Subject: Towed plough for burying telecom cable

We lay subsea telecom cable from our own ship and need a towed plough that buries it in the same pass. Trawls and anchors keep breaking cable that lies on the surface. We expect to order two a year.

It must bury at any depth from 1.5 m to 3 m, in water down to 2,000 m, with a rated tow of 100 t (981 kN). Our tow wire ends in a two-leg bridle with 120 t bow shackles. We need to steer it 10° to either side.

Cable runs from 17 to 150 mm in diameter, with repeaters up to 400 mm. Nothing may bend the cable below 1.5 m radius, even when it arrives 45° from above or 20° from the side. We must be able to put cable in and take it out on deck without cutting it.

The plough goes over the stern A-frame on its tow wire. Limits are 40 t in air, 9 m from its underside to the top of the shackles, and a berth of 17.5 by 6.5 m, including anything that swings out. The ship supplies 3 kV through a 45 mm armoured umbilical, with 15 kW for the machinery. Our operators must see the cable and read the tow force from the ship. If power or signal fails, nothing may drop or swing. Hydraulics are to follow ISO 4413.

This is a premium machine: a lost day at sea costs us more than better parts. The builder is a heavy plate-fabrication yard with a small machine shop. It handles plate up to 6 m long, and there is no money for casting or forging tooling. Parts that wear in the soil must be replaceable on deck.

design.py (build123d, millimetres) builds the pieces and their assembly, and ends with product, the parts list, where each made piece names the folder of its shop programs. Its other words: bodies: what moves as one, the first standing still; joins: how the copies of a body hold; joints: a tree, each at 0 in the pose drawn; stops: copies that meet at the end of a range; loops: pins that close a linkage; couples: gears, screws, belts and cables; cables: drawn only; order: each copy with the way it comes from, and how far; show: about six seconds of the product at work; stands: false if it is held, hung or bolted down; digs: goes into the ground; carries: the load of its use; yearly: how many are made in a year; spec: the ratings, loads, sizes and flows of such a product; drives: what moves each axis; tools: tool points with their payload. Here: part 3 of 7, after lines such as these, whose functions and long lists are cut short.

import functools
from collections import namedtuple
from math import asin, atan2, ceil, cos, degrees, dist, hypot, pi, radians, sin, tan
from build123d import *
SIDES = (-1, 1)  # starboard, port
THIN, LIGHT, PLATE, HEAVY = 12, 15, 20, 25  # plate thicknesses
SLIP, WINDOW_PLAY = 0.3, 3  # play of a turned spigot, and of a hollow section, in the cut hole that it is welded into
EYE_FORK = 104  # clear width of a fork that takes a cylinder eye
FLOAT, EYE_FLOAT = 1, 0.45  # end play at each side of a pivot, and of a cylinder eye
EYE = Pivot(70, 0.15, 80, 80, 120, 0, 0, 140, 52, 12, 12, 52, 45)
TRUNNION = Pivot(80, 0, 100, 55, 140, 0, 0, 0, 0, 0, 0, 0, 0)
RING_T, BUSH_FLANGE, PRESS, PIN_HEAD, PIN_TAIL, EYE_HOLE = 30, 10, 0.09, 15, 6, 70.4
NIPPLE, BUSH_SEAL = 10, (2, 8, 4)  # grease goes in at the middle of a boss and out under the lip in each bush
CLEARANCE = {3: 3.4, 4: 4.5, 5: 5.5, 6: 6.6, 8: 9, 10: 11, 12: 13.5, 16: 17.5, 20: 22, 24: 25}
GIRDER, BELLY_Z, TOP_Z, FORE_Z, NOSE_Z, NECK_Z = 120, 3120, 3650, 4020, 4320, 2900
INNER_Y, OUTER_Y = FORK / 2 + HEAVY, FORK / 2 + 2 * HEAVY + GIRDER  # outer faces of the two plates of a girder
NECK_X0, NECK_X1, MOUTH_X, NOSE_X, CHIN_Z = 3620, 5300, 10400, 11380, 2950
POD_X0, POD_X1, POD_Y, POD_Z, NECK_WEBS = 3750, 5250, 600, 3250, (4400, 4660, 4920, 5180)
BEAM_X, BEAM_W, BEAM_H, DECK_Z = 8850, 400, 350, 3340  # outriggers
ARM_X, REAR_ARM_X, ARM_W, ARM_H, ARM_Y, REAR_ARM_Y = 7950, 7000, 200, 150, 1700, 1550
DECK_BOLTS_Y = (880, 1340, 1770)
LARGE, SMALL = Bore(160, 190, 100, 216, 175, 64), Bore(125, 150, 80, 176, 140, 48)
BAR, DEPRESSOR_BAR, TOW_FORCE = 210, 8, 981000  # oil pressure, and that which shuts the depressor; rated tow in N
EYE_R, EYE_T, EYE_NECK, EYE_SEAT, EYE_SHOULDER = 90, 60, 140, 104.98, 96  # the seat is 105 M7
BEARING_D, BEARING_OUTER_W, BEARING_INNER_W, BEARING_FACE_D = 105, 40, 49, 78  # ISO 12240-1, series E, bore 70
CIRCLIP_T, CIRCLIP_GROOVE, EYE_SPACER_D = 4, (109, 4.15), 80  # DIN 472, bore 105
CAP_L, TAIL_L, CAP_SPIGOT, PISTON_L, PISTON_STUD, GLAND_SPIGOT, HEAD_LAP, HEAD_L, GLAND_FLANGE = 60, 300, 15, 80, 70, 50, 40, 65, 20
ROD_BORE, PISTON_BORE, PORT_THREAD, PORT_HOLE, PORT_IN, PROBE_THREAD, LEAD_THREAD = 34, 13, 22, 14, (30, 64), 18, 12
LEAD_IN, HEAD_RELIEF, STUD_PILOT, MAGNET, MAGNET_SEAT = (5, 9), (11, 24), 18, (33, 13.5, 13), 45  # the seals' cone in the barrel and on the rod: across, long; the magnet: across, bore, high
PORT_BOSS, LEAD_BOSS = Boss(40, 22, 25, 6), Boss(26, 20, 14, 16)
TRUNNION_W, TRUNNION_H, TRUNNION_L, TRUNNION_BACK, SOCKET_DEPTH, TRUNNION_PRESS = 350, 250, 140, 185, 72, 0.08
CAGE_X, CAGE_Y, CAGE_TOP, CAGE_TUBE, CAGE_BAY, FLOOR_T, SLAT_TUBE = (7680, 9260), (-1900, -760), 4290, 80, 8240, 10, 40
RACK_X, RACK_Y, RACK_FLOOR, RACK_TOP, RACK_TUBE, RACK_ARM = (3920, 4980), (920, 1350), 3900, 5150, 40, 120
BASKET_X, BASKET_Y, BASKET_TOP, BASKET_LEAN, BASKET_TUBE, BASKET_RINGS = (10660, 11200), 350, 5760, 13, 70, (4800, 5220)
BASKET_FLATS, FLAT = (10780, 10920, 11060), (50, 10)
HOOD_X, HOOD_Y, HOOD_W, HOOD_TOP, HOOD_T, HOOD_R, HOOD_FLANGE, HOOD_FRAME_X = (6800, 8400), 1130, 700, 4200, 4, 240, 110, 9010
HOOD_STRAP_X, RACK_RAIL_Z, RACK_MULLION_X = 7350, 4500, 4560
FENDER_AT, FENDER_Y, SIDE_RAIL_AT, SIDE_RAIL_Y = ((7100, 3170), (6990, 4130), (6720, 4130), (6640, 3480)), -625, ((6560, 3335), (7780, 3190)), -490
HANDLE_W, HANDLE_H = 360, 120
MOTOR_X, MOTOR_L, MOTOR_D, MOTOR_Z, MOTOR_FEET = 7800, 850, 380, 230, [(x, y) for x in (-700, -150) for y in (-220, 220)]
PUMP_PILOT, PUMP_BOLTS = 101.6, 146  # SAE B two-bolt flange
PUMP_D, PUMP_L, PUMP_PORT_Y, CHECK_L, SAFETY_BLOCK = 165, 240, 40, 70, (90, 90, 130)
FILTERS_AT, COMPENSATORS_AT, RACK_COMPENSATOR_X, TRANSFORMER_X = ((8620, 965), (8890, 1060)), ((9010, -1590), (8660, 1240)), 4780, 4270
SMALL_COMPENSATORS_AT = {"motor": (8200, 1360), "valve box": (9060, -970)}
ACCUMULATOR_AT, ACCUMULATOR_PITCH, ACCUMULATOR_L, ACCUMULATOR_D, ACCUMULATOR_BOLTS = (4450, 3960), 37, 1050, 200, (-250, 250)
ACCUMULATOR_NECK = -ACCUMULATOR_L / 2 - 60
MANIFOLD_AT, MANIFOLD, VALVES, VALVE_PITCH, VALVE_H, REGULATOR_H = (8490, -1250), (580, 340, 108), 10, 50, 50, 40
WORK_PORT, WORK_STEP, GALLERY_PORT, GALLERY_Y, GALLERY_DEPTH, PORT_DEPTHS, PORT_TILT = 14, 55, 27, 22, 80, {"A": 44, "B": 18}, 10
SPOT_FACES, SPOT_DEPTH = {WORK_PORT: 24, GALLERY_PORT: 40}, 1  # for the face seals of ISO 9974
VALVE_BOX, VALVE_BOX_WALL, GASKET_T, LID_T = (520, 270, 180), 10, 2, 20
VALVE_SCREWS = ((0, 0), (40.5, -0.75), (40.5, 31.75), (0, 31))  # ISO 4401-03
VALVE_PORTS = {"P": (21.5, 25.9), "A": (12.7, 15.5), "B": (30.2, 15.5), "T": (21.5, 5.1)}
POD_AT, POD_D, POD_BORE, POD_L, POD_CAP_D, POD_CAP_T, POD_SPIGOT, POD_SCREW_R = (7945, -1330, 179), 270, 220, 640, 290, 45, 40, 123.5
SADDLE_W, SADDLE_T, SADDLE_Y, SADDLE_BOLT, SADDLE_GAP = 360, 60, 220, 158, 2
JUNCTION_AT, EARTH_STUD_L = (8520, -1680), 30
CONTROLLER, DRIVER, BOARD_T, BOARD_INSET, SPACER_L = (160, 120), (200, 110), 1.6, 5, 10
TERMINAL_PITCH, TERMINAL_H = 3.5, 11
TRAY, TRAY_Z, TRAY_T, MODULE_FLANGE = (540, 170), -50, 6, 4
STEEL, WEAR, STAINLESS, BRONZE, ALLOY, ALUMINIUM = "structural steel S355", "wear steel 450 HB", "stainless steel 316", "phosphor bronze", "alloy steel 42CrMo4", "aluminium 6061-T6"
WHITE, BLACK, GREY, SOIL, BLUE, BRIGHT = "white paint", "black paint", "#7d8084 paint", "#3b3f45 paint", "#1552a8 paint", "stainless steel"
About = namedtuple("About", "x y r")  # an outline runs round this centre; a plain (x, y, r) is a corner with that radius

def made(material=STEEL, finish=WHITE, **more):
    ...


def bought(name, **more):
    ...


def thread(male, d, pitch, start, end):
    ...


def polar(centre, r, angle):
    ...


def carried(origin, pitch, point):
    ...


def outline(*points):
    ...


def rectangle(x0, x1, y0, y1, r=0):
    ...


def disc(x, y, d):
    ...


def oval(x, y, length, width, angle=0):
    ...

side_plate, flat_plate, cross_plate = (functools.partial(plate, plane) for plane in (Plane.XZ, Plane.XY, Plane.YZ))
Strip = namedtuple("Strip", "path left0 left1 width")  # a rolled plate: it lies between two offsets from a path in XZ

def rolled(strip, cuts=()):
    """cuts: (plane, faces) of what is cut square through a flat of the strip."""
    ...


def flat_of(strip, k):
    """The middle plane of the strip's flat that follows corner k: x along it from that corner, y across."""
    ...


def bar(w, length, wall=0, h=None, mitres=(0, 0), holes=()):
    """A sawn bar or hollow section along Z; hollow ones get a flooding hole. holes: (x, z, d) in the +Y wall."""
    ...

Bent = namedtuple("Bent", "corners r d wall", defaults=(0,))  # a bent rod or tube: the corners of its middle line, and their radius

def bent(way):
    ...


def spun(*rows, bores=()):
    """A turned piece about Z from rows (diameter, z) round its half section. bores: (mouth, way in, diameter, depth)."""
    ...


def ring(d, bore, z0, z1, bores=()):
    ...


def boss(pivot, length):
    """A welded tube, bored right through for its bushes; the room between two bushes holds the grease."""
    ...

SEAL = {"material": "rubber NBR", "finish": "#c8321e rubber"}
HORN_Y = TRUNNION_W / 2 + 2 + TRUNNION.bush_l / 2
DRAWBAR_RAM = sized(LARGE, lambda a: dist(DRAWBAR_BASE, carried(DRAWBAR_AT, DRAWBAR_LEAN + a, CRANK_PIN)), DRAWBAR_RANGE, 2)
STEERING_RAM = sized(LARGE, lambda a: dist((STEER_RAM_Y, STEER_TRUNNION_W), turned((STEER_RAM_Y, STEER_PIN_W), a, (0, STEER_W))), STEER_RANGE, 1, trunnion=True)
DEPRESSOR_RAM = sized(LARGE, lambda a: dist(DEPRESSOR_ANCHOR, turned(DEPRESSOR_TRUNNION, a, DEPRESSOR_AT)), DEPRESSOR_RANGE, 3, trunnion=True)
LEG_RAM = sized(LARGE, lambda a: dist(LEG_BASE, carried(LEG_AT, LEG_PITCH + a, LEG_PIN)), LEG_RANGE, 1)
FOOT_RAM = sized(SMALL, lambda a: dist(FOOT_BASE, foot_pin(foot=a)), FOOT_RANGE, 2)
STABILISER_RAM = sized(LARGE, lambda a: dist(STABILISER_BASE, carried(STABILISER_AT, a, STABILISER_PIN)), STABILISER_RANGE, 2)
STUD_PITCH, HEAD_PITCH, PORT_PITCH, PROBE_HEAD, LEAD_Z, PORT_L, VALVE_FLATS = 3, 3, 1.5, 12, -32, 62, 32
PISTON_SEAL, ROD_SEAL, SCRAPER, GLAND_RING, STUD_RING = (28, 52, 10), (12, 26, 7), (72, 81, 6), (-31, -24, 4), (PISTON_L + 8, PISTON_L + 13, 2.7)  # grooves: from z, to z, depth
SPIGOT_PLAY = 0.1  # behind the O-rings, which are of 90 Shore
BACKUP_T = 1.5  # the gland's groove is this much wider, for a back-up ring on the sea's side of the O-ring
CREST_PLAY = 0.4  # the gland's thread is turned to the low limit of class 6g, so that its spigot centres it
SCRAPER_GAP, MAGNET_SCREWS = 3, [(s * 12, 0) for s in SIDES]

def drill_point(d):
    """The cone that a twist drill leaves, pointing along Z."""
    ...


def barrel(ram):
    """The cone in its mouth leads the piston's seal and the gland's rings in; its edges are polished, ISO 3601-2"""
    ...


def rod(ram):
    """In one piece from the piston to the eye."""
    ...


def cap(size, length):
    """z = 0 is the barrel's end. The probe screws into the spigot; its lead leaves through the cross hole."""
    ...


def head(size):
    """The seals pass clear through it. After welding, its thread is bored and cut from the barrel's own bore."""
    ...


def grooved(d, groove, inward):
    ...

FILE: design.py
def gland(size):
    bore, spigot, top, flange = size.rod + 0.3, size.bore - SPIGOT_PLAY, HEAD_L + GLAND_FLANGE, size.head - 10
    mouth = size.rod + 2 * SCRAPER_GAP  # open in front of the scraper, ISO 6195
    crest, (z0, z1, depth) = size.thread - CREST_PLAY, GLAND_RING
    return spun((bore + 4, -GLAND_SPIGOT), (spigot - 3, -GLAND_SPIGOT), (spigot, 4 - GLAND_SPIGOT), *grooved(spigot, (z0, z1 + BACKUP_T, depth), True), (spigot, HEAD_RELIEF[0] + 1), (crest, HEAD_RELIEF[0] + 1),
                *grooved(crest, (HEAD_L - 8, HEAD_L, 3), True)[:3], (flange, HEAD_L), (flange, top - 2), (flange - 4, top), (mouth, top),
                (mouth, SCRAPER[1]), *grooved(bore, SCRAPER, False)[2::-1], *grooved(bore, ROD_SEAL, False)[::-1], (bore, 4 - GLAND_SPIGOT),
                bores=[((s * (flange / 2 - 22), 0, top), (0, 0, -1), 12.5, 12) for s in SIDES])


def stud_pilot(size):
    return size.stud + 2 - SPIGOT_PLAY


def piston(size):
    d, nose, top, pilot, neck = size.bore - 0.7, size.bore - 14, PISTON_L + PISTON_STUD, stud_pilot(size), PISTON_L + STUD_PILOT
    return spun((42, 0), (nose, 0), (nose, 18), (d, 18), *grooved(d, PISTON_SEAL, True), (d, PISTON_L - 18), (nose, PISTON_L - 18), (nose, PISTON_L), (pilot, PISTON_L), *grooved(pilot, STUD_RING, True), (pilot, neck),
                (size.stud - 4, neck), (size.stud - 4, neck + 7), (size.stud, neck + 7), (size.stud, top - 2), (size.stud - 4, top), (PISTON_BORE, top), (PISTON_BORE, MAGNET_SEAT), (42, MAGNET_SEAT),
                bores=[*[((x, y, MAGNET_SEAT), (0, 0, 1), 4, 12) for x, y in MAGNET_SCREWS], *[((s * (nose / 2 - 15), 0, 0), (0, 0, 1), 12.5, 12) for s in SIDES]])


def probe(ram):
    with BuildPart() as part:
        add(fitting(PROBE_THREAD, 16, 30, PROBE_HEAD, 0))
        Cylinder(5, PISTON_L + ram.stroke + 20, align=(Align.CENTER, Align.CENTER, Align.MIN))
    return part.part


def lip_seal(d, groove, inward):
    """It stands in its groove, and its lip is drawn into the face that it seals."""
    z0, z1, depth = groove
    floor, back, lip = (d - 2 * depth, d - 2, d + 4.5) if inward else (d + 2 * depth, d + 2, d - 2.9)
    return spun((floor, z0), (back, z0), (lip, (z0 + z1) / 2 - 1), (lip, (z0 + z1) / 2 + 1), (back, z1), (floor, z1))


def o_ring(bore, cord):
    with BuildPart() as part:
        Torus((bore + cord) / 2, cord / 2)
    return part.part


def gland_groove(size):
    return size.bore - SPIGOT_PLAY - 2 * GLAND_RING[2]


def backup_ring(size):  # it is bent open at its scarf cut to go into the groove, and is drawn shut
    return ring(size.bore - SPIGOT_PLAY, gland_groove(size), 0, BACKUP_T)


def stroke_probe(ram):
    return bought(f"embedded magnetostrictive stroke sensor {ram.stroke} mm, M18 x 1.5 with face seal, three wires, 24 V 2 W, 4-20 mA", material=STAINLESS, finish=BRIGHT, threads=[thread(True, PROBE_THREAD, PORT_PITCH, (0, 0, 0), (0, 0, -16))])


def head_thread(size, male):
    return [thread(male, size.thread, HEAD_PITCH, (0, 0, HEAD_RELIEF[0] + 1 if male else HEAD_RELIEF[1]), (0, 0, HEAD_L - 8 * male))]


def rod_thread(size):
    return [thread(False, size.stud, STUD_PITCH, (0, 0, STUD_PILOT + 1), (0, 0, PISTON_STUD + 5))]


def stud_thread(size):
    return [thread(True, size.stud, STUD_PITCH, (0, 0, PISTON_L + STUD_PILOT + 7), (0, 0, PISTON_L + PISTON_STUD))]


@made(finish=BLUE)
def make_drawbar_barrel():
    return barrel(DRAWBAR_RAM)


@made(STAINLESS, "chrome", threads=rod_thread(LARGE))
def make_drawbar_rod():
    return rod(DRAWBAR_RAM)


@stroke_probe(DRAWBAR_RAM)
def make_drawbar_probe():
    return probe(DRAWBAR_RAM)


@made(finish=BLUE)
def make_steering_barrel():
    return barrel(STEERING_RAM)


@made(STAINLESS, "chrome", threads=rod_thread(LARGE))
def make_steering_rod():
    return rod(STEERING_RAM)


@stroke_probe(STEERING_RAM)
def make_steering_probe():
    return probe(STEERING_RAM)


@made(finish=BLUE)
def make_depressor_barrel():
    return barrel(DEPRESSOR_RAM)


@made(STAINLESS, "chrome", threads=rod_thread(LARGE))
def make_depressor_rod():
    return rod(DEPRESSOR_RAM)


@stroke_probe(DEPRESSOR_RAM)
def make_depressor_probe():
    return probe(DEPRESSOR_RAM)


@made(finish=BLUE)
def make_leg_barrel():
    return barrel(LEG_RAM)


@made(STAINLESS, "chrome", threads=rod_thread(LARGE))
def make_leg_rod():
    return rod(LEG_RAM)


@stroke_probe(LEG_RAM)
def make_leg_probe():
    return probe(LEG_RAM)


@made(finish=WHITE)
def make_foot_barrel():
    return barrel(FOOT_RAM)


@made(STAINLESS, "chrome", threads=rod_thread(SMALL))
def make_foot_rod():
    return rod(FOOT_RAM)


@stroke_probe(FOOT_RAM)
def make_foot_probe():
    return probe(FOOT_RAM)


@made(finish=BLUE)
def make_stabiliser_barrel():
    return barrel(STABILISER_RAM)


@made(STAINLESS, "chrome", threads=rod_thread(LARGE))
def make_stabiliser_rod():
    return rod(STABILISER_RAM)


@stroke_probe(STABILISER_RAM)
def make_stabiliser_probe():
    return probe(STABILISER_RAM)


@made(finish=BLUE)
def make_large_cap():
    return cap(LARGE, CAP_L)


@made(finish=BLUE, threads=head_thread(LARGE, False))
def make_large_head():
    return head(LARGE)


@made(BRONZE, BLUE, threads=head_thread(LARGE, True))
def make_large_gland():
    return gland(LARGE)


@made(ALLOY, "steel", threads=stud_thread(LARGE))
def make_large_piston():
    return piston(LARGE)


@bought("piston seal with guide bands, bore 160", **SEAL)
def make_large_piston_seal():
    return lip_seal(LARGE.bore - 0.7, PISTON_SEAL, True)


@bought("rod seal 100", **SEAL)
def make_large_rod_seal():
    return lip_seal(LARGE.rod + 0.3, ROD_SEAL, False)


@bought("sand scraper with outward lip, rod 100", **SEAL)
def make_large_scraper():
    return lip_seal(LARGE.rod + 0.3, SCRAPER, False)


@bought("ORING 151.9x5.3")
def make_large_gland_ring():
    return o_ring(gland_groove(LARGE), 5.3)


@bought("back-up ring 151.9 x 4 x 1.5, scarf cut", material="PTFE", finish="white plastic", flexible=True)
def make_large_backup_ring():
    return backup_ring(LARGE)


@bought("ORING 60.5x3.55")
def make_large_stud_ring():
    return o_ring(stud_pilot(LARGE) - 2 * STUD_RING[2], 3.55)


@made(finish=WHITE)
def make_small_cap():
    return cap(SMALL, CAP_L)


@made(finish=WHITE, threads=head_thread(SMALL, False))
def make_small_head():
    return head(SMALL)


@made(BRONZE, WHITE, threads=head_thread(SMALL, True))
def make_small_gland():
    return gland(SMALL)


@made(ALLOY, "steel", threads=stud_thread(SMALL))
def make_small_piston():
    return piston(SMALL)


@bought("piston seal with guide bands, bore 125", **SEAL)
def make_small_piston_seal():
    return lip_seal(SMALL.bore - 0.7, PISTON_SEAL, True)


@bought("rod seal 80", **SEAL)
def make_small_rod_seal():
    return lip_seal(SMALL.rod + 0.3, ROD_SEAL, False)


@bought("sand scraper with outward lip, rod 80", **SEAL)
def make_small_scraper():
    return lip_seal(SMALL.rod + 0.3, SCRAPER, False)


@bought("ORING 116.9x5.3")
def make_small_gland_ring():
    return o_ring(gland_groove(SMALL), 5.3)


@bought("back-up ring 116.9 x 4 x 1.5, scarf cut", material="PTFE", finish="white plastic", flexible=True)
def make_small_backup_ring():
    return backup_ring(SMALL)


@bought("ORING 44.5x3.55")
def make_small_stud_ring():
    return o_ring(stud_pilot(SMALL) - 2 * STUD_RING[2], 3.55)


@bought("position magnet 33 x 13.5 x 8 for a stroke sensor, on its 5 mm plastic spacer", material="PA6", finish="black plastic", grams=20)
def make_position_magnet():
    return ring(*MAGNET[:2], 0, MAGNET[2], bores=[((x, y, 0), (0, 0, 1), CLEARANCE[4], MAGNET[2]) for x, y in MAGNET_SCREWS])


@made(finish=BLUE)
def make_tail_cap():
    return cap(LARGE, TAIL_L)


@made(finish=BLUE)
def make_ram_eye():  # the bearing lies between a shoulder at +Y and a circlip
    face, rim, (groove, width) = EYE_T / 2, BEARING_OUTER_W / 2, CIRCLIP_GROOVE
    seat = spun((0, -face), (EYE_SEAT + 2, -face), (EYE_SEAT, 1 - face), (EYE_SEAT, -rim - width), (groove, -rim - width), (groove, -rim), (EYE_SEAT, -rim), (EYE_SEAT, rim),
                (EYE_SHOULDER, rim), (EYE_SHOULDER, face - 1), (EYE_SHOULDER + 2, face), (0, face))
    with BuildPart() as part:
        add(side_plate(EYE_T, outline(About(0, 0, EYE_R), (LARGE.rod / 2, EYE_NECK), (-LARGE.rod / 2, EYE_NECK))))
        add(seat, rotation=(-90, 0, 0), mode=Mode.SUBTRACT)
    return part.part


@bought("spherical plain bearing ISO 12240-1 series E, 70 x 105 x 49, sealed, PTFE lined", material=STAINLESS, finish=BRIGHT, grams=1550)
def make_eye_bearing():
    end, rim, face = BEARING_INNER_W / 2, BEARING_OUTER_W / 2, BEARING_FACE_D
    return spun((EYE.pin, -end), (face, -end), (face, -rim), (BEARING_D, -rim), (BEARING_D, rim), (face, rim), (face, end), (EYE.pin, end))


@bought("circlip for a bore, DIN 472, 105 x 4", material="stainless spring steel 301", finish=BRIGHT, grams=56)
def make_eye_circlip():
    d, width, gap = CIRCLIP_GROOVE[0], 8, 30
    return flat_plate(CIRCLIP_T, disc(0, 0, d), windows=[disc(0, 0, d - 2 * width), rectangle(0, d, -gap / 2, gap / 2)], holes=[(*polar((0, 0), (d - width) / 2 - 1, s * 23), 3.5) for s in SIDES])


@made(STAINLESS, BRIGHT)
def make_eye_spacer():  # from the bearing's inner ring to the fork, with end play for the fork as it is welded
    return ring(EYE_SPACER_D, EYE_HOLE, BEARING_INNER_W / 2, EYE_FORK / 2 - EYE_FLOAT)


@made(ALLOY, BLUE)
def make_trunnion_block():
    with BuildPart() as part:
        with BuildSketch():
            RectangleRounded(TRUNNION_H, TRUNNION_W, 50)
            Circle((LARGE.barrel + SLIP) / 2, mode=Mode.SUBTRACT)
        extrude(amount=TRUNNION_L / 2, both=True)
        with Locations(*[Plane((0, s * TRUNNION_W / 2, 0), z_dir=(0, s, 0)) for s in SIDES]):
            Hole(TRUNNION.pin / 2, SOCKET_DEPTH)
    return part.part


TRUNNION_SCREWS = [polar((0, 0), (TRUNNION.boss + TRUNNION.bush) / 4, 120 * k) for k in range(3)]


@made(ALLOY, "chrome")
def make_trunnion_pin():  # pressed into the block, and tapped for a puller
    d, top = TRUNNION.pin + TRUNNION_PRESS, TRUNNION.bush_l / 2 - FLOAT
    end = TRUNNION_W / 2 - SOCKET_DEPTH - HORN_Y
    return spun((0, end), (d - 2, end), (d, end + 3), (d, top - 1), (d - 2, top), (0, top), bores=[((0, 0, top), (0, 0, -1), 20, 40)])


@made()
def make_trunnion_boss():
    with BuildPart() as part:
        add(boss(TRUNNION, TRUNNION.bush_l))
        with Locations(*[(*at, TRUNNION.bush_l / 2) for at in TRUNNION_SCREWS]):
            Hole(6 / 2, 16)
    return part.part


@made(BRONZE, "bronze")
def make_trunnion_bush():
    d, bore, z = TRUNNION.bush + PRESS, TRUNNION.pin + 0.4, TRUNNION.bush_l / 2  # the bore closes when it is pressed in
    return spun((bore + 2, z), (bore, z - 1), (bore, -z), (d - 2, -z), (d, 2 - z), (d, z))


@made(STAINLESS, BRIGHT)
def make_trunnion_cap():
    return flat_plate(FLOOR_T, disc(0, 0, TRUNNION.boss), holes=[(0, 0, NIPPLE), *spread((0, 0), TRUNNION_SCREWS, CLEARANCE[6])])


def tapped_boss(size, d):
    """z = 0 lies on the barrel's crest."""
    spigot, top = size.hole - SLIP, size.height
    return spun((0, -size.spigot), (spigot, -size.spigot), (spigot, 0), (size.d, 0), (size.d, top - 1), (size.d - 2, top), (0, top), bores=[((0, 0, top), (0, 0, -1), d, 18), ((0, 0, top), (0, 0, -1), d - PORT_PITCH, top + size.spigot)])


@made(finish=BLUE)
def make_port_boss():  # ISO 9974
    return tapped_boss(PORT_BOSS, PORT_THREAD)


@made(finish=BLUE)
def make_lead_boss():
    return tapped_boss(LEAD_BOSS, LEAD_THREAD)


def fitting(d, stud, across, length, bore):
    """A screw-in part: its thread points to -Z from the shoulder at z = 0."""
    with BuildPart() as part:
        Cylinder(d / 2, stud, align=(Align.CENTER, Align.CENTER, Align.MAX))
        with BuildSketch():
            RegularPolygon(across / 2, 6, major_radius=False)
        extrude(amount=length * 0.4)
        Cylinder(across / 2 - 1, length, align=(Align.CENTER, Align.CENTER, Align.MIN))
        if bore:
            Hole(bore / 2)
    return part.part


def screw_in(name, d, pitch, stud, **more):
    return bought(name, **{"material": STAINLESS, "finish": BRIGHT, **more}, threads=[thread(True, d, pitch, (0, 0, 0), (0, 0, -stud))])


@screw_in("counterbalance valve, 250 bar, ISO 9974 stud M22 x 1.5, with hose and pilot ports", PORT_THREAD, PORT_PITCH, 15, grams=450)
def make_holding_valve():
    return fitting(PORT_THREAD, 15, VALVE_FLATS, PORT_L, 10)


VALVE_BLOCK, BLOCK_PORT = (80, 60), (26, 30)  # across and along the barrel; a port in an end face: aside, high


def valve_block():
    """Cartridges in a block on a banjo stud."""
    with BuildPart() as part:
        add(fitting(PORT_THREAD, 15, VALVE_FLATS, PORT_L, 0))
        Box(*VALVE_BLOCK[::-1], PORT_L - 8, align=(Align.CENTER, Align.CENTER, Align.MIN))
        Hole(PORT_HOLE / 2)
    return part.part

# While ploughing, the depressor's solenoid stays on. Its hose then holds the rod side's valve open to tank, and this valve keeps the cap side at its setting:
# it feeds oil as the arm sinks, and lets it out by its own tank hose when a repeater lifts the arm.
@screw_in(f"three-way reducing and relieving valve, set to {DEPRESSOR_BAR} bar, 120 l/min, with return check, banjo stud M22 x 1.5, hose, tank and pilot ports", PORT_THREAD, PORT_PITCH, 15, grams=1900)
def make_yielding_valve():
    return valve_block()


# Without pilot pressure these hold the drawbar. For the tow, the float valve's pilot line opens their bypasses, and it follows the wire.
# Held or floating, a wire that drives it harder lifts the relief, and the oil crosses to the other port or leaves by the tank hose.
@screw_in("load-holding block, banjo stud M22 x 1.5: counterbalance valve, relief to tank 250 bar 200 l/min, make-up check, pilot-opened throttled bypass to tank", PORT_THREAD, PORT_PITCH, 15, grams=2000)
def make_drawbar_valve():
    return valve_block()


@screw_in("earth stud M12 with cable lug", 12, 1.75, 12, grams=60)
def make_earth_stud():
    return fitting(12, 12, 19, EARTH_STUD_L, 0)


@screw_in("grease nipple DIN 71412 A, M10 x 1", NIPPLE, 1, 6, grams=8)
def make_grease_nipple():
    return fitting(NIPPLE, 6, 11, 13, 2)


@screw_in("subsea bulkhead connector, 4 pins, M12 x 1.5", LEAD_THREAD, PORT_PITCH, 14, finish="black rubber", grams=70)
def make_lead_connector():
    return fitting(LEAD_THREAD, 14, 19, 40, 0)


# ---------------------------------------------------------------- cages
FLOOR_TOP = DECK_Z + LIGHT  # thick enough that no screw reaches the beams under a deck
CAGE_POST_L = CAGE_TOP - CAGE_TUBE - FLOOR_TOP
CAGE_BAR_L = CAGE_Y[1] - CAGE_Y[0] - 2 * CAGE_TUBE
CAGE_BAYS = (CAGE_BAY - CAGE_X[0] - 1.5 * CAGE_TUBE, CAGE_X[1] - CAGE_BAY - 1.5 * CAGE_TUBE)
CAGE_BOLTS = [(x, -y) for x in (ARM_X, BEAM_X) for y in DECK_BOLTS_Y[::2]]
EARTH_STUDS = {"motor": (7880, 1400, FLOOR_TOP), "transformer": (4595, 1000, RACK_FLOOR), "junction box": (8250, -1620, FLOOR_TOP), "pod": (8100, -1770, FLOOR_TOP),
               "cage": (9130, -800, FLOOR_TOP), "pack": (9030, 710, FLOOR_TOP)}
ROOF_TAB = 60
ROOF_BOLTS_X, ROOF_BOLTS_Y = (8420, 9000), (CAGE_Y[0] + CAGE_TUBE + ROOF_TAB / 2, CAGE_Y[1] - CAGE_TUBE - ROOF_TAB / 2)
ROOF_BOLTS = [(x, y) for x in ROOF_BOLTS_X for y in ROOF_BOLTS_Y]
PACK_BOLTS = [(x, y) for x in (REAR_ARM_X, ARM_X, BEAM_X) for y in DECK_BOLTS_Y[:2]]
MANIFOLD_SCREWS = [(a * (MANIFOLD[0] / 2 - 16), b * (MANIFOLD[1] / 2 - 16)) for a in SIDES for b in SIDES]
SADDLE_BOLTS = [(a * SADDLE_BOLT, b * SADDLE_Y) for a in SIDES for b in SIDES]
COMPENSATOR_BOLTS, SMALL_COMPENSATOR_BOLTS = ([(a * half, b * half) for a in SIDES for b in SIDES] for half in (130, 75))
JUNCTION_BOLTS, TRANSFORMER_BOLTS, FILTER_BOLTS = [(-205, 0), (205, 0)], [(a * 285, b * 120) for a in SIDES for b in SIDES], [(0, -78), (0, 78)]
HOOD_MID, HOOD_L, HOOD_H = sum(HOOD_X) / 2, HOOD_X[1] - HOOD_X[0], HOOD_TOP - FLOOR_TOP
HOOD_BOLTS = [(x, s * (HOOD_W / 2 + HOOD_FLANGE - 30)) for x in (-650, 0, 650) for s in SIDES]
HOOD = Strip([(-HOOD_W / 2 - HOOD_FLANGE, HOOD_T), (-HOOD_W / 2, HOOD_T, 45), (-HOOD_W / 2, HOOD_H, HOOD_R), (HOOD_W / 2, HOOD_H, HOOD_R), (HOOD_W / 2, HOOD_T, 45), (HOOD_W / 2 + HOOD_FLANGE, HOOD_T)], -HOOD_T, 0, HOOD_L)
FRAME_X, FRAME_HALF = (HOOD_X[1] + CAGE_TUBE / 2 + 5, HOOD_FRAME_X), HOOD_W / 2 - CAGE_TUBE / 2
FRAME_TABS = {s: [(x, HOOD_Y + s * FRAME_HALF) for x in FRAME_X] for s in SIDES}
RACK_MID_Y, RACK_BAR_L, RACK_FOOT = sum(RACK_Y) / 2, RACK_Y[1] - RACK_Y[0] - RACK_TUBE, POD_Z + RACK_ARM
BASKET_FOOT = NOSE_Z + LIGHT
BASKET_H, SHELF_TOP = BASKET_TOP - BASKET_TUBE - BASKET_FOOT, BASKET_RINGS[1] + BASKET_TUBE / 2 + THIN
BASKET_SENSORS = {"sonar": (11020, 0), "camera": (10680, 100)}  # this camera looks aft, into the trough
SHELF_SENSORS = [(11130, y) for y in (-220, 0, 220)]
BEACON_AT, BEACON_PITCH, BEACON_BOLTS = (8010, 4540), 52, [(-120, -70), (60, -70)]


def spread(centre, pattern, *d):
    return [(centre[0] + x, centre[1] + y, *d) for x, y in pattern]


def earth_holes(*names):
    return [(*EARTH_STUDS[name][:2], 12) for name in names]


def basket_rear(z):
    return BASKET_X[0] - (z - BASKET_FOOT) * tan(radians(BASKET_LEAN))


def basket_ring_start(z):
    return basket_rear(z) + BASKET_TUBE / 2 / cos(radians(BASKET_LEAN))


@made(finish=GREY)
def make_cage_floor():
    return flat_plate(LIGHT, rectangle(CAGE_X[0] - 10, CAGE_X[1] + 10, CAGE_Y[0] - 10, CAGE_Y[1] + 10, 15),
                      holes=[*spread((0, 0), CAGE_BOLTS, CLEARANCE[12]), *earth_holes("junction box", "pod", "cage"), *spread(MANIFOLD_AT, MANIFOLD_SCREWS, 12), *spread(POD_AT, SADDLE_BOLTS, 12),
                             *spread(COMPENSATORS_AT[0], COMPENSATOR_BOLTS, 12), *spread(SMALL_COMPENSATORS_AT["valve box"], SMALL_COMPENSATOR_BOLTS, 12), *spread(JUNCTION_AT, JUNCTION_BOLTS, 12)])


@made(finish=GREY)
def make_cage_post():
    return bar(CAGE_TUBE, CAGE_POST_L, 4)


@made(finish=GREY)
def make_cage_mullion():
    return bar(SLAT_TUBE, CAGE_POST_L - CAGE_TUBE, 3)


@made(finish=GREY)
def make_cage_rail():
    return bar(CAGE_TUBE, CAGE_X[1] - CAGE_X[0], 4)


@made(finish=GREY)
def make_cage_bar():
    return bar(CAGE_TUBE, CAGE_BAR_L, 4)


@made(finish=GREY)
def make_cage_short_sill():
    return bar(CAGE_TUBE, CAGE_BAYS[0], 4)


@made(finish=GREY)
def make_cage_long_sill():
    return bar(CAGE_TUBE, CAGE_BAYS[1], 4)


@made(finish=GREY)
def make_cage_slat():
    return bar(SLAT_TUBE, CAGE_BAYS[0], 3)


@made(finish=GREY)
def make_cage_roof():
    return flat_plate(HOOD_T, rectangle(CAGE_BAY - 20, CAGE_X[1] - 30, CAGE_Y[0] + 30, CAGE_Y[1] - 30), windows=[oval(x, y, 260, 120) for x in (8520, 8960) for y in (-1620, -1330, -1040)], holes=spread((0, 0), ROOF_BOLTS, CLEARANCE[12]))


@made(finish=GREY)
def make_roof_tab():
    return flat_plate(PLATE, rectangle(-ROOF_TAB / 2, ROOF_TAB / 2, -ROOF_TAB / 2, ROOF_TAB / 2), holes=[(0, 0, 12)])


@made()
def make_pack_deck():
    half = HOOD_W / 2 + HOOD_FLANGE + 10
    return flat_plate(LIGHT, rectangle(HOOD_X[0] - 20, HOOD_FRAME_X + 50, HOOD_Y - half, HOOD_Y + half, 30),
                      holes=[*spread((0, 0), PACK_BOLTS, CLEARANCE[12]), *earth_holes("motor", "pack"), *spread((MOTOR_X, HOOD_Y), MOTOR_FEET, 12), *spread((HOOD_MID, HOOD_Y), HOOD_BOLTS, 12),
                             *spread(COMPENSATORS_AT[1], COMPENSATOR_BOLTS, 12), *spread(SMALL_COMPENSATORS_AT["motor"], SMALL_COMPENSATOR_BOLTS, 12), *[hole for at in FILTERS_AT for hole in spread(at, FILTER_BOLTS, 12)]])


@made()
def make_hood():
    return rolled(HOOD, [(flat_of(HOOD, k), [disc(s, x, CLEARANCE[12]) for x, _ in HOOD_BOLTS[::2]]) for k, s in ((0, 30), (4, HOOD_FLANGE - 30))]
                  + [(flat_of(HOOD, k), [disc(s, y, 90) for y in (-500, 500)]) for k, s in ((1, 430), (3, HOOD_H - HOOD_T - 430))])


@made()
def make_hood_end():
    half, r = HOOD_W / 2 - HOOD_T, HOOD_R - HOOD_T
    return cross_plate(HOOD_T, outline((-half, 220), (half, 220), (half, HOOD_H - HOOD_T, r), (-half, HOOD_H - HOOD_T, r)), holes=[(y, 600, 110) for y in (-140, 140)])


@made()
def make_frame_post():
    return bar(CAGE_TUBE, HOOD_H - CAGE_TUBE, 4)


@made()
def make_frame_rail():
    return bar(CAGE_TUBE, FRAME_X[1] - FRAME_X[0] + CAGE_TUBE, 4)


@made()
def make_frame_bar():
    return bar(CAGE_TUBE, 2 * FRAME_HALF - CAGE_TUBE, 4)


@made()
def make_frame_roof():
    body = rectangle(FRAME_X[0] - CAGE_TUBE / 2, FRAME_X[1] + CAGE_TUBE / 2, HOOD_Y - HOOD_W / 2, HOOD_Y + HOOD_W / 2, 20)
    return flat_plate(HOOD_T, body, holes=spread((0, 0), FRAME_TABS[-1] + FRAME_TABS[1], CLEARANCE[12]))


@made()
def make_beacon_bracket():
    bolts = [carried(BEACON_AT, BEACON_PITCH, at) for at in BEACON_BOLTS]
    return side_plate(THIN, outline((7700, HOOD_TOP), (8200, HOOD_TOP), About(*bolts[1], 50), (7960, 4600, 40)), holes=[*spread((0, 0), bolts, 12), (7900, 4300, 70)])


@made()
def make_rack_arm():
    return bar(RACK_ARM, RACK_Y[1] + RACK_TUBE - OUTER_Y, 8)


@made(finish=GREY)
def make_rack_post():
    return bar(RACK_TUBE, RACK_TOP - RACK_TUBE - RACK_FOOT, 4)


@made(finish=GREY)
def make_rack_rail():
    return bar(RACK_TUBE, RACK_X[1] - RACK_X[0] + RACK_TUBE, 4)


@made(finish=GREY)
def make_rack_side_rail():
    return bar(RACK_TUBE, RACK_X[1] - RACK_X[0] - RACK_TUBE, 4)


@made(finish=GREY)
def make_rack_bar():
    return bar(RACK_TUBE, RACK_BAR_L, 4)


@made(finish=GREY)
def make_rack_floor():
    return flat_plate(THIN, rectangle(RACK_X[0] - 10, RACK_X[1] + 10, RACK_Y[0] + 25, RACK_Y[1] - 25),
                      holes=[*earth_holes("transformer"), *spread((TRANSFORMER_X, RACK_MID_Y), TRANSFORMER_BOLTS, 12), *spread((RACK_COMPENSATOR_X, RACK_MID_Y), COMPENSATOR_BOLTS, 12)])


@made()
def make_basket_deck():
    return flat_plate(LIGHT, rectangle(10620, NOSE_X - 100, -OUTER_Y - 10, OUTER_Y + 10), holes=[*spread((0, 0), BASKET_SENSORS.values(), 12), (10720, -120, 110)])


@made(finish=BLACK)
def make_basket_front_post():
    return bar(BASKET_TUBE, BASKET_H, 4)


@made(finish=BLACK)
def make_basket_rear_post():
    return bar(BASKET_TUBE, BASKET_H / cos(radians(BASKET_LEAN)), 4, mitres=(-BASKET_LEAN, -BASKET_LEAN))


@made(finish=BLACK)
def make_basket_rail():
    return bar(BASKET_TUBE, 5 * ceil((BASKET_X[1] - basket_rear(BASKET_TOP) + BASKET_TUBE) / 5), 4)


@made(finish=BLACK)
def make_basket_bar():
    return bar(BASKET_TUBE, 2 * BASKET_Y - BASKET_TUBE, 4)


def basket_side(z):
    return bar(BASKET_TUBE, BASKET_X[1] - BASKET_TUBE / 2 - basket_ring_start(z), 4, mitres=(BASKET_LEAN, 0))


@made(finish=BLACK)
def make_basket_lower_side():
    return basket_side(BASKET_RINGS[0])


@made(finish=BLACK)
def make_basket_upper_side():
    return basket_side(BASKET_RINGS[1])


@made(finish=BLACK)
def make_basket_flat():
    return bar(FLAT[0], BASKET_TOP - BASKET_FOOT - 10, h=FLAT[1])


@made(finish=BLACK)
def make_basket_shelf():
    return flat_plate(THIN, rectangle(10980, BASKET_X[1] - BASKET_TUBE / 2 - 5, -BASKET_Y, BASKET_Y), holes=spread((0, 0), SHELF_SENSORS, 12))


@made()
def make_accumulator_bracket():
    bolts = [carried(ACCUMULATOR_AT, ACCUMULATOR_PITCH, (x, s * 135)) for x in ACCUMULATOR_BOLTS for s in SIDES]
    return side_plate(LIGHT, outline((4200, 3450), (4620, 3520), About(*bolts[2], 45), About(*bolts[3], 45), About(*bolts[1], 45)), holes=[*spread((0, 0), bolts, 12), (*ACCUMULATOR_AT, 200)])


@made(finish=GREY)
def make_rack_mullion():
    return bar(RACK_TUBE, RACK_TOP - RACK_RAIL_Z - 1.5 * RACK_TUBE, 4)


HOOD_STRAP = Strip([(-HOOD_W / 2, 100), *HOOD.path[2:4], (HOOD_W / 2, 100)], 0, 6, 80)


@made()
def make_hood_strap():
    return rolled(HOOD_STRAP)


# ---------------------------------------------------------------- rails and lashing eyes
def off_the_side(places, y):
    """The corners of a rail whose two ends turn in to the starboard girder."""
    return [(x, out, z) for (x, z), out in zip((places[0], *places, places[-1]), (-OUTER_Y, *[y] * len(places), -OUTER_Y))]


FENDER, SIDE_RAIL = Bent(off_the_side(FENDER_AT, FENDER_Y), 100, 40, 3), Bent(off_the_side(SIDE_RAIL_AT, SIDE_RAIL_Y), 45, 25)
HANDLE = Bent([(-HANDLE_W / 2, 0, 0), (-HANDLE_W / 2, 0, HANDLE_H), (HANDLE_W / 2, 0, HANDLE_H), (HANDLE_W / 2, 0, 0)], 70, 20)


@made()
def make_fender_hoop():  # keeps ropes off the drawbar cylinder
    return bent(FENDER)


@made()
def make_side_rail():
    return bent(SIDE_RAIL)


@made(finish=BLACK)
def make_grab_handle():
    return bent(HANDLE)


@made()
def make_pad_eye():
    return side_plate(PLATE, outline((-100, 0), (100, 0), About(0, 70, 55)), holes=[(0, 70, 45)])


@made()
def make_small_pad_eye():
    return side_plate(PLATE, outline((-60, 0), (60, 0), About(0, 45, 36)), holes=[(0, 45, 30)])


@made()
def make_hole_collar():
    return side_plate(LIGHT, disc(0, 0, 130), holes=[(0, 0, 70)])


# ---------------------------------------------------------------- power pack and valves
FOOT_T = 18  # feet of the bought units


def unit_foot(x0, x1, y0, y1, bolts, d):
    return Pos(0, 0, FOOT_T / 2) * flat_plate(FOOT_T, rectangle(x0, x1, y0, y1, 12), holes=spread((0, 0), bolts, CLEARANCE[d]))


@bought("oil-filled subsea motor, 15 kW 3 kV 1750 rpm, SAE B mount", material=STAINLESS, finish=GREY, grams=190000,
        threads=[thread(False, 12, 1.75, (0, s * PUMP_BOLTS / 2, MOTOR_Z), (-28, s * PUMP_BOLTS / 2, MOTOR_Z)) for s in SIDES])
def make_motor():
    axis, d = Plane((0, 0, MOTOR_Z), z_dir=(-1, 0, 0)), MOTOR_D
    with BuildPart() as part:
        add(axis * spun((PUMP_PILOT, 0), (d - 120, 0), (d - 120, 60), (d, 80), (d, 130), (d - 30, 130), (d - 30, MOTOR_L - 70), (d, MOTOR_L - 70), (d, MOTOR_L - 20), (d - 60, MOTOR_L), (0, MOTOR_L), (0, 55), (22.4, 55), (22.4, 12), (PUMP_PILOT, 12)))
        for x, _ in MOTOR_FEET[::2]:
            add(unit_foot(x - 45, x + 45, -250, 250, [at for at in MOTOR_FEET if at[0] == x], 12))
            with Locations((x, 0, FOOT_T)):
                Box(60, 260, 110, align=(Align.CENTER, Align.CENTER, Align.MIN))
        with Locations((-250, 0, MOTOR_Z + d / 2)):
            Box(160, 130, 120)
        with Locations(*[Plane((0, s * PUMP_BOLTS / 2, MOTOR_Z), z_dir=(1, 0, 0)) for s in SIDES]):
            Hole(6, 28)
    return part.part


@bought("axial piston pump 35 cm3, pressure control 210 bar and power control 12 kW, with relief valve and case drain, SAE B flange, splined shaft", material="cast iron", finish=BLACK, grams=22000,
        threads=[thread(False, GALLERY_PORT, 2, (0, -PUMP_PORT_Y, PUMP_L), (0, -PUMP_PORT_Y, PUMP_L - 30))])
def make_pump():
    with BuildPart() as part:
        add(spun((0, -50), (22.2, -50), (22.2, -9.5), (PUMP_PILOT - 0.05, -9.5), (PUMP_PILOT - 0.05, 0), (116, 0), (116, 70), (PUMP_D, 100), (PUMP_D, PUMP_L - 50), (0, PUMP_L - 50)))
        with BuildSketch():
            add(outline(About(0, -PUMP_BOLTS / 2, 16), About(0, 0, 62), About(0, PUMP_BOLTS / 2, 16), About(-0.01, 0, 62)))
            with Locations(*[(0, s * PUMP_BOLTS / 2) for s in SIDES]):
                Circle(CLEARANCE[12] / 2, mode=Mode.SUBTRACT)
        extrude(amount=16)
        with Locations((0, 0, PUMP_L - 25)):
            Box(150, 150, 50)
        with Locations(*[(0, s * PUMP_PORT_Y, PUMP_L) for s in SIDES]):
            Hole(GALLERY_PORT / 2, 30)
    return part.part


@screw_in("check valve, 315 bar 100 l/min, ISO 9974 stud M27 x 2, with a pilot port on the pump's side", GALLERY_PORT, 2, 18, grams=450)
def make_check_valve():  # keeps the accumulator's charge off the stopped pump
    return fitting(GALLERY_PORT, 18, 36, CHECK_L, 18)


@bought("hydraulic filter 10 um, 250 bar, 100 l/min", material=STAINLESS, finish=BRIGHT, grams=9000)
def make_filter():
    with BuildPart() as part:
        add(unit_foot(-62, 62, -98, 98, FILTER_BOLTS, 12))
        add(spun((0, FOOT_T), (116, FOOT_T), (116, 110), (100, 110), (100, 360), (70, 385), (0, 385), (0, 370), (84, 350), (84, 120), (0, 120)))
    return part.part


def compensator(bore, top, piston_z, coils, bolts):
    half, wide, pitch = max(bolts)[0] + 25, bore + 40, (top - piston_z - 84) / (coils - 1)
    with BuildPart() as part:
        add(unit_foot(-half, half, -half, half, bolts, 12))
        add(spun((0, FOOT_T), (wide, FOOT_T), (wide, 80), (bore + 24, 80), (bore + 24, top - 50), (wide, top - 50), (wide, top), (60, top), (60, top - 20), (bore, top - 20), (bore, 70), (0, 70)))
        add(spun((0, piston_z), (bore + 1, piston_z), (bore + 1, piston_z + 50), (24, piston_z + 50), (24, top + 30), (0, top + 30)))
        with Locations(*[(0, 0, piston_z + 57 + pitch * k) for k in range(coils)]):
            Torus(0.4 * bore, 8)
        with Locations((0.4 * bore, 0, (piston_z + top + 30) / 2)):
            Box(8, 8, top - piston_z - 60)
    return part.part


@bought("spring compensator 23 l, 1 bar over ambient, with level sensor", material="acetal (POM)", finish="#174a86 plastic", grams=32000)
def make_compensator():
    return compensator(250, 720, 330, 7, COMPENSATOR_BOLTS)


@bought("spring compensator 2 l, 1 bar over ambient, with filling valve and level sensor", material="acetal (POM)", finish="black plastic", grams=7000)
def make_small_compensator():
    return compensator(120, 380, 170, 4, SMALL_COMPENSATOR_BOLTS)


@bought("bladder accumulator 20 l, 330 bar, in its clamps", material=ALLOY, finish=BLUE, grams=58000, threads=[thread(False, GALLERY_PORT, 2, (ACCUMULATOR_NECK, 0, 0), (ACCUMULATOR_NECK + 30, 0, 0))])
def make_accumulator():
    r, half = ACCUMULATOR_D / 2, ACCUMULATOR_L / 2
    with BuildPart() as part:
        with BuildSketch():
            add(outline((ACCUMULATOR_NECK, 0), (half, 0), (half, r, 0.9 * r), (-half, r, 0.7 * r), (-half, 22), (ACCUMULATOR_NECK, 22)))
            add(outline((14 - half, 0), (half - 14, 0), (half - 14, r - 14, 0.76 * r), (14 - half, r - 14, 0.56 * r)), mode=Mode.SUBTRACT)
        revolve(axis=Axis.X)
        for x in ACCUMULATOR_BOLTS:
            with BuildSketch(Plane.YZ.offset(x)):
                Circle(r + 6)
                add(rectangle(-r - 28, -r + 2, -160, 160))
                Circle(r - 5, mode=Mode.SUBTRACT)
            extrude(amount=25, both=True)
        with Locations(*[Plane((x, 2 - r, s * 135), z_dir=(0, 1, 0)) for x in ACCUMULATOR_BOLTS for s in SIDES]):
            Hole(CLEARANCE[12] / 2, 31)
        with Locations(Plane((ACCUMULATOR_NECK, 0, 0), z_dir=(-1, 0, 0))):
            Hole(GALLERY_PORT / 2, 30)
    return part.part


# ISO 4413. The pump's own pressure holds the dump valve shut, so the charge goes to tank whenever the pump stops.
@screw_in("safety block DN 20, stud M27 x 2: isolating ball valve, relief 250 bar, hand bleed, pilot-to-close dump valve, oil-filled gauge 400 bar", GALLERY_PORT, 2, 18, grams=8500)
def make_safety_block():
    w, _, length = SAFETY_BLOCK
    with BuildPart() as part:
        Cylinder(GALLERY_PORT / 2, 18, align=(Align.CENTER, Align.CENTER, Align.MAX))
        Box(*SAFETY_BLOCK, align=(Align.CENTER, Align.CENTER, Align.MIN))
        Hole(18 / 2)
        with Locations(Plane((0, w / 2, 35), z_dir=(0, 1, 0))):  # gauge
            add(spun((0, 0), (16, 0), (16, 15), (63, 15), (63, 45), (0, 45)))
        with Locations(Plane((w / 2, 0, 30), z_dir=(1, 0, 0))):  # bleed
            add(spun((0, 0), (12, 0), (12, 20), (40, 20), (40, 32), (0, 32)))
        with Locations(Plane((w / 2, 0, length - 40), (0, 0, 1), (1, 0, 0))):  # isolator
            Cylinder(10, 30, align=(Align.CENTER, Align.CENTER, Align.MIN))
            with Locations((45, 0, 27)):
                Box(110, 16, 6)
    return part.part


def housed(length, width, height, bolts, d=12):
    """A closed unit with a lid, on a foot plate."""
    reach = max(x for x, _ in bolts) + 18
    with BuildPart() as part:
        add(unit_foot(-reach, reach, -width / 2, width / 2, bolts, d))
        with BuildSketch(Plane.XY.offset(FOOT_T)):
            RectangleRounded(length, width - 10, 20)
        extrude(amount=height - FOOT_T - 15)
        with BuildSketch(Plane.XY.offset(height - 15)):
            RectangleRounded(length + 10, width, 25)
        extrude(amount=15)
    return part.part


@bought("oil-filled transformer 3 kV to 230 V, 2 kVA, fused, with its own pressure bladder", material=STAINLESS, finish=BLACK, grams=160000)
def make_transformer():
    return housed(510, 330, 800, TRANSFORMER_BOLTS)


@bought("oil-filled junction box, 3 kV 10 A and fibres, with fuses and its own pressure bladder", material=STAINLESS, finish=BLACK, grams=38000)
def make_junction_box():
    return housed(350, 220, 420, JUNCTION_BOLTS)


FLOAT_STATION, *STATIONS = [(k - (VALVES - 1) / 2) * VALVE_PITCH for k in range(VALVES)]
WORK_PORTS = [(FLOAT_STATION, "A"), *[(x, port) for x in STATIONS for port in PORT_DEPTHS]]
LID_BOLTS = [(k * VALVE_PITCH, b * (VALVE_BOX[1] / 2 + 14)) for k in (-5, -2, 0, 2, 5) for b in SIDES]
LID_PORT, LID_LEADS = (190, 0), [*[(x, 95) for x in STATIONS], *[(x, -95) for x in STATIONS[1:3]], (STATIONS[-1], -95)]
LID_PLUG = (0, -116)
Drilling = namedtuple("Drilling", "mouth way d depth tap pitch tap_depth sink", defaults=(0, 0, 0, 0))


def on_valve_face(x, y):
    """From the standard's corner to the middle of the face, with the spool along Y."""
    return y - 15.5, x - 21.5


def board_holes(size):
    return [(a * (size[0] / 2 - BOARD_INSET), b * (size[1] / 2 - BOARD_INSET)) for a in SIDES for b in SIDES]


def manifold_drillings():
    length, width, top = MANIFOLD
    down, lean = (0, 0, -1), radians(PORT_TILT)
    found = [Drilling((a * length / 2, b * GALLERY_Y, top - GALLERY_DEPTH), (-a, 0, 0), 25, length / 2 + 2, GALLERY_PORT, 2, 22) for a in SIDES for b in SIDES]
    found += [Drilling((x, y, top), down, CLEARANCE[12], top + 6) for x, y in MANIFOLD_SCREWS]
    found += [Drilling((x, y, top), down, 8.5, 32, 10, 1.5, 25) for x, y in LID_BOLTS]
    for station in (FLOAT_STATION, *STATIONS):
        found += [Drilling((station + x, y, top), down, 4.2, 16, 5, 0.8, 12) for x, y in (on_valve_face(*at) for at in VALVE_SCREWS)]
        for port, at in VALVE_PORTS.items():
            x, y = on_valve_face(*at)
            if (station, port) in WORK_PORTS:
                found.append(Drilling((station, y, top), down, 7, PORT_DEPTHS[port]))
                found.append(Drilling((station, width / 2, top - PORT_DEPTHS[port]), (0, -1, 0), WORK_PORT - PORT_PITCH, width / 2 - WORK_STEP, WORK_PORT, PORT_PITCH, 15))
                found.append(Drilling((station, WORK_STEP, top - PORT_DEPTHS[port]), (0, -1, 0), 8, WORK_STEP - y + 6))
            elif port not in PORT_DEPTHS:
                found.append(Drilling((station + x, y, top), (0, sin(lean) * (1 if port == "P" else -1), -cos(lean)), 7, GALLERY_DEPTH))
    return found


def spot_faces():
    return [Drilling(hole.mouth, hole.way, SPOT_FACES[hole.tap], SPOT_DEPTH) for hole in manifold_drillings() if hole.tap in SPOT_FACES]


@made(ALUMINIUM, "dark grey anodised aluminium")
def make_manifold():
    holes = manifold_drillings() + spot_faces()
    with BuildPart() as part:
        Box(*MANIFOLD, align=(Align.CENTER, Align.CENTER, Align.MIN))
        for drilled in ((lambda hole: (hole.d, hole.depth)), (lambda hole: (hole.tap, hole.tap_depth))):
            for d, depth in {drilled(hole) for hole in holes} - {(0, 0)}:
                with Locations(*[Plane(hole.mouth, z_dir=-Vector(hole.way)).offset(2) for hole in holes if drilled(hole) == (d, depth)]):
                    Hole(d / 2, depth + 2)
        with Locations(*[Plane((x, WORK_STEP, MANIFOLD[2] - PORT_DEPTHS[port]), z_dir=(0, -1, 0)) for x, port in WORK_PORTS]):
            add(drill_point(WORK_PORT - PORT_PITCH), mode=Mode.SUBTRACT)
    return part.part


def valve_screws(*stations):
    return [(station + x, y) for station in stations for x, y in (on_valve_face(*at) for at in VALVE_SCREWS)]


def stack_valve(length, height, ends, port_depth):
    """A body on the ISO 4401-03 face. ends: side, diameter and reach of what stands out along the spool."""
    with BuildPart() as part:
        Box(46, length, height, align=(Align.CENTER, Align.CENTER, Align.MIN))
        for side, d, reach in ends:
            with BuildSketch(Plane((0, 0, height / 2 + 1), z_dir=(0, side, 0))):
                Circle(d / 2)
            extrude(amount=reach)
        with Locations(*[(*at, height) for at in valve_screws(0)]):
            Hole(CLEARANCE[5] / 2)
        with Locations(*[Plane((*on_valve_face(*at), 0), z_dir=(0, 0, -1)) for at in VALVE_PORTS.values()]):
            Hole(3.5, port_depth)
    return part.part


def coils(*sides):
    return [(side, d, reach) for side in sides for d, reach in ((44, 100), (24, 108))]


@bought("4/3 solenoid valve ISO 4401-03, A and B to tank at centre, 315 bar, two coils 24 V 8 W, continuous duty", material="cast iron", finish=BLACK, grams=1900)
def make_solenoid_valve():
    return stack_valve(68, VALVE_H, coils(*SIDES), 20)


@bought("3/2 solenoid valve ISO 4401-03, A to tank at rest, 315 bar, one coil 24 V 8 W, continuous duty", material="cast iron", finish=BLACK, grams=1500)
def make_float_valve():  # on: the drawbar floats; off, or without power: it is held
    return stack_valve(68, VALVE_H, coils(-1), 20)


# Set in l/min, out and in: leg 20.5 and 12.5, foot 8.8 and 5.2, stabiliser 30 and 18, depressor 56 and 34, the drawbar's pair 46 and 28, the steering pair 25 and 25
@bought("sandwich flow regulator ISO 4401-03, pressure-compensated, meter-in on A and B with return checks, 3 to 60 l/min, 315 bar, with lock nuts", material="cast iron", finish=BLACK, grams=1800)
def make_flow_regulator():
    return stack_valve(130, REGULATOR_H, [(side, d, reach) for side in SIDES for d, reach in ((24, 90), (10, 105))], REGULATOR_H)


@made(ALUMINIUM, "dark grey anodised aluminium")
def make_valve_box_wall():
    with BuildPart() as part:
        with BuildSketch():
            RectangleRounded(*VALVE_BOX[:2], 2 * VALVE_BOX_WALL)
            RectangleRounded(VALVE_BOX[0] - 2 * VALVE_BOX_WALL, VALVE_BOX[1] - 2 * VALVE_BOX_WALL, VALVE_BOX_WALL, mode=Mode.SUBTRACT)
        extrude(amount=VALVE_BOX[2])
    return part.part


@made("rubber NBR", "black rubber")
def make_valve_box_gasket():  # squeezed to 2 mm
    x, y = VALVE_BOX[0] / 2, VALVE_BOX[1] / 2
    return flat_plate(GASKET_T + 0.5, rectangle(-x - 3, x + 3, -y - 3, y + 3, 23), windows=[rectangle(11 - x, x - 11, 11 - y, y - 11, 9)])


@made(ALUMINIUM, "dark grey anodised aluminium")
def make_valve_box_lid():
    x, y = VALVE_BOX[0] / 2 + 5, MANIFOLD[1] / 2
    with BuildPart() as part:
        add(flat_plate(LID_T, rectangle(-x, x, -y, y, 15), holes=[*spread((0, 0), LID_BOLTS, CLEARANCE[10]), (*LID_PORT, 20), *spread((0, 0), [*LID_LEADS[:-1], LID_PLUG], LEAD_THREAD), (*LID_LEADS[-1], WORK_PORT)]))
        with Locations(*[Plane((*at, -LID_T / 2), z_dir=(0, 0, -1)) for at in board_holes(DRIVER)]):
            Hole(1.5, 8)
    return part.part


@screw_in("hose adaptor M14 x 1.5, ISO 9974", WORK_PORT, PORT_PITCH, 11, grams=60)
def make_work_adaptor():
    return fitting(WORK_PORT, 11, 19, 36, 8)


@screw_in("hose adaptor M27 x 2, ISO 9974", GALLERY_PORT, 2, 18, grams=220)
def make_supply_adaptor():
    return fitting(GALLERY_PORT, 18, 32, 48, 18)


@screw_in("plug M27 x 2, ISO 9974", GALLERY_PORT, 2, 18, grams=150)
def make_gallery_plug():
    return fitting(GALLERY_PORT, 18, 32, 14, 0)


@screw_in("subsea bulkhead connector, 21 pins 10 A, M20 x 2.5", 20, 2.5, 20, finish="black rubber", grams=260)
def make_bulkhead_connector():
    return fitting(20, 20, 30, 55, 0)


@screw_in("subsea bulkhead connector, keyed, 3 pins 230 V 10 A, M20 x 2.5", 20, 2.5, 20, finish="#c8321e rubber", grams=260)
def make_supply_connector():
    return fitting(20, 20, 30, 55, 0)


@screw_in("subsea optical bulkhead connector, 2 single-mode fibres, M20 x 2.5", 20, 2.5, 20, grams=260)
def make_fibre_connector():
    return fitting(20, 20, 27, 55, 0)


WATER_PROBE_L = LID_T + VALVE_BOX[2]


@screw_in("bleed plug M12 x 1.5 with water probe, 24 V, 4-20 mA", LEAD_THREAD, PORT_PITCH, 14, grams=80)
def make_water_probe():
    with BuildPart() as part:
        add(fitting(LEAD_THREAD, 14, 19, 20, 0))
        Cylinder(3, WATER_PROBE_L, align=(Align.CENTER, Align.CENTER, Align.MAX))
    return part.part


# ---------------------------------------------------------------- electronics pod: Z along it from the connector cap, X up
POD_SEAT, POD_GROOVES = POD_BORE + 2, ((10, 17, 4), (24, 31, 4))
POD_SCREWS = [polar((0, 0), POD_SCREW_R, 30 + 60 * k) for k in range(6)]
POD_PORTS = dict(zip(("supply", "nose", "aft", "valves", "fibre", "port"), [(x, y) for x in (30, 72) for y in (-45, 0, 45)]))
TRAY_SCREWS = [(TRAY_Z + 42, s * 60) for s in SIDES]
TRAY_STRIP = Strip([(TRAY_Z + 56, POD_SPIGOT), (TRAY_Z, POD_SPIGOT, 15), (TRAY_Z, POD_SPIGOT + TRAY[0])], -TRAY_T, 0, TRAY[1])
CONTROLLER_Z, MODULES_Z, MODULE_SCREWS = 130, {"converter": 290, "multiplexer": 400, "attitude": 490}, [(0, -68), (0, 68)]
MODULES = {"converter": (120, 60), "multiplexer": (80, 40), "attitude": (60, 30)}  # length, height


@made(ALUMINIUM, "dark grey anodised aluminium")
def make_pod_tube():
    seat = POD_SPIGOT + 4
    return spun((POD_SEAT + 3, 0), (POD_D, 0), (POD_D, POD_L), (POD_SEAT + 3, POD_L), (POD_SEAT, POD_L - 4), (POD_SEAT, POD_L - seat), (POD_BORE, POD_L - seat), (POD_BORE, seat), (POD_SEAT, seat), (POD_SEAT, 4),
                bores=[((x, y, z), (0, 0, way), 8, 20) for x, y in POD_SCREWS for z, way in ((0, 1), (POD_L, -1))])


def pod_cap(*bores):
    d = POD_SEAT - 0.2
    return spun((0, -POD_CAP_T), (POD_CAP_D - 4, -POD_CAP_T), (POD_CAP_D, 2 - POD_CAP_T), (POD_CAP_D, 0), (d, 0), *[row for groove in POD_GROOVES for row in grooved(d, groove, True)], (d, POD_SPIGOT - 2), (d - 2, POD_SPIGOT), (0, POD_SPIGOT),
                bores=[*[((x, y, -POD_CAP_T), (0, 0, 1), CLEARANCE[8], POD_CAP_T) for x, y in POD_SCREWS], *bores])


@made(ALUMINIUM, "dark grey anodised aluminium")
def make_pod_blind_cap():
    return pod_cap(((0, 0, -POD_CAP_T), (0, 0, 1), 12, 20))


@made(ALUMINIUM, "dark grey anodised aluminium")
def make_pod_connector_cap():
    return pod_cap(*[((x, y, -POD_CAP_T), (0, 0, 1), d, depth) for x, y in POD_PORTS.values() for d, depth in ((20, 25), (17.5, POD_CAP_T + POD_SPIGOT))], *[((x, y, POD_SPIGOT), (0, 0, -1), 6, 18) for x, y in TRAY_SCREWS])


@bought("ORING 213.8x5.3")
def make_pod_ring():
    return o_ring(POD_SEAT - 0.2 - 2 * POD_GROOVES[0][2], 5.3)


@made("aluminium 5052-H32", "aluminium")
def make_pod_tray():
    return rolled(TRAY_STRIP, [(flat_of(TRAY_STRIP, 0), [disc(TRAY_STRIP.path[0][0] - x, y, CLEARANCE[6]) for x, y in TRAY_SCREWS]),
                               (flat_of(TRAY_STRIP, 1), [*[disc(CONTROLLER_Z + x, y, 3) for x, y in board_holes(CONTROLLER)], *[disc(z, y, 5) for z in MODULES_Z.values() for _, y in MODULE_SCREWS]])])


@bought("pipe clamp half DIN 3015-2 for 270 mm", material="PP", finish="black plastic", grams=1900)
def make_pod_clamp():
    with BuildPart() as part:
        add(side_plate(SADDLE_T, rectangle(-SADDLE_W / 2, SADDLE_W / 2, -POD_AT[2], -SADDLE_GAP / 2), holes=[(0, 0, POD_D)]))
        with Locations(*[(s * SADDLE_BOLT, 0, 0) for s in SIDES]):
            Hole(CLEARANCE[12] / 2)
    return part.part


def module(length, height):
    with BuildPart() as part:
        Box(length, 2 * MODULE_SCREWS[1][1] + 16, MODULE_FLANGE, align=(Align.CENTER, Align.CENTER, Align.MIN))
        Box(length, 2 * MODULE_SCREWS[1][1] - 18, height, align=(Align.CENTER, Align.CENTER, Align.MIN))
        with Locations(*MODULE_SCREWS):
            Hole(CLEARANCE[5] / 2)
    return part.part


@bought("power converter 230 V to 24 V, 500 W, fused", material=ALUMINIUM, finish="aluminium", grams=1300)
def make_converter():
    return module(*MODULES["converter"])


@bought("fibre multiplexer, 4 video and 4 serial channels, 24 V 8 W", material=ALUMINIUM, finish="black plastic", grams=450)
def make_multiplexer():
    return module(*MODULES["multiplexer"])


@bought("attitude and heading sensor, 24 V 2 W, RS-485", material=ALUMINIUM, finish="#d2691e plastic", grams=200)
def make_attitude_sensor():
    return module(*MODULES["attitude"])


def board(size):
    with BuildPart() as part:
        Box(*size, BOARD_T, align=(Align.CENTER, Align.CENTER, Align.MIN))
        with Locations(*board_holes(size)):
            Hole(3.2 / 2)
    return part.part


def groups_of(terminal, ways):
    """Where the pairs or threes of a twelve-way terminal stand."""
    return [(terminal[0] + (first + ways / 2 - 6) * TERMINAL_PITCH, terminal[1]) for first in range(0, 12, ways)]


@made("FR4", "green")
def make_controller_board():
    return board(CONTROLLER)


@made("FR4", "green")
def make_driver_board():
    return board(DRIVER)
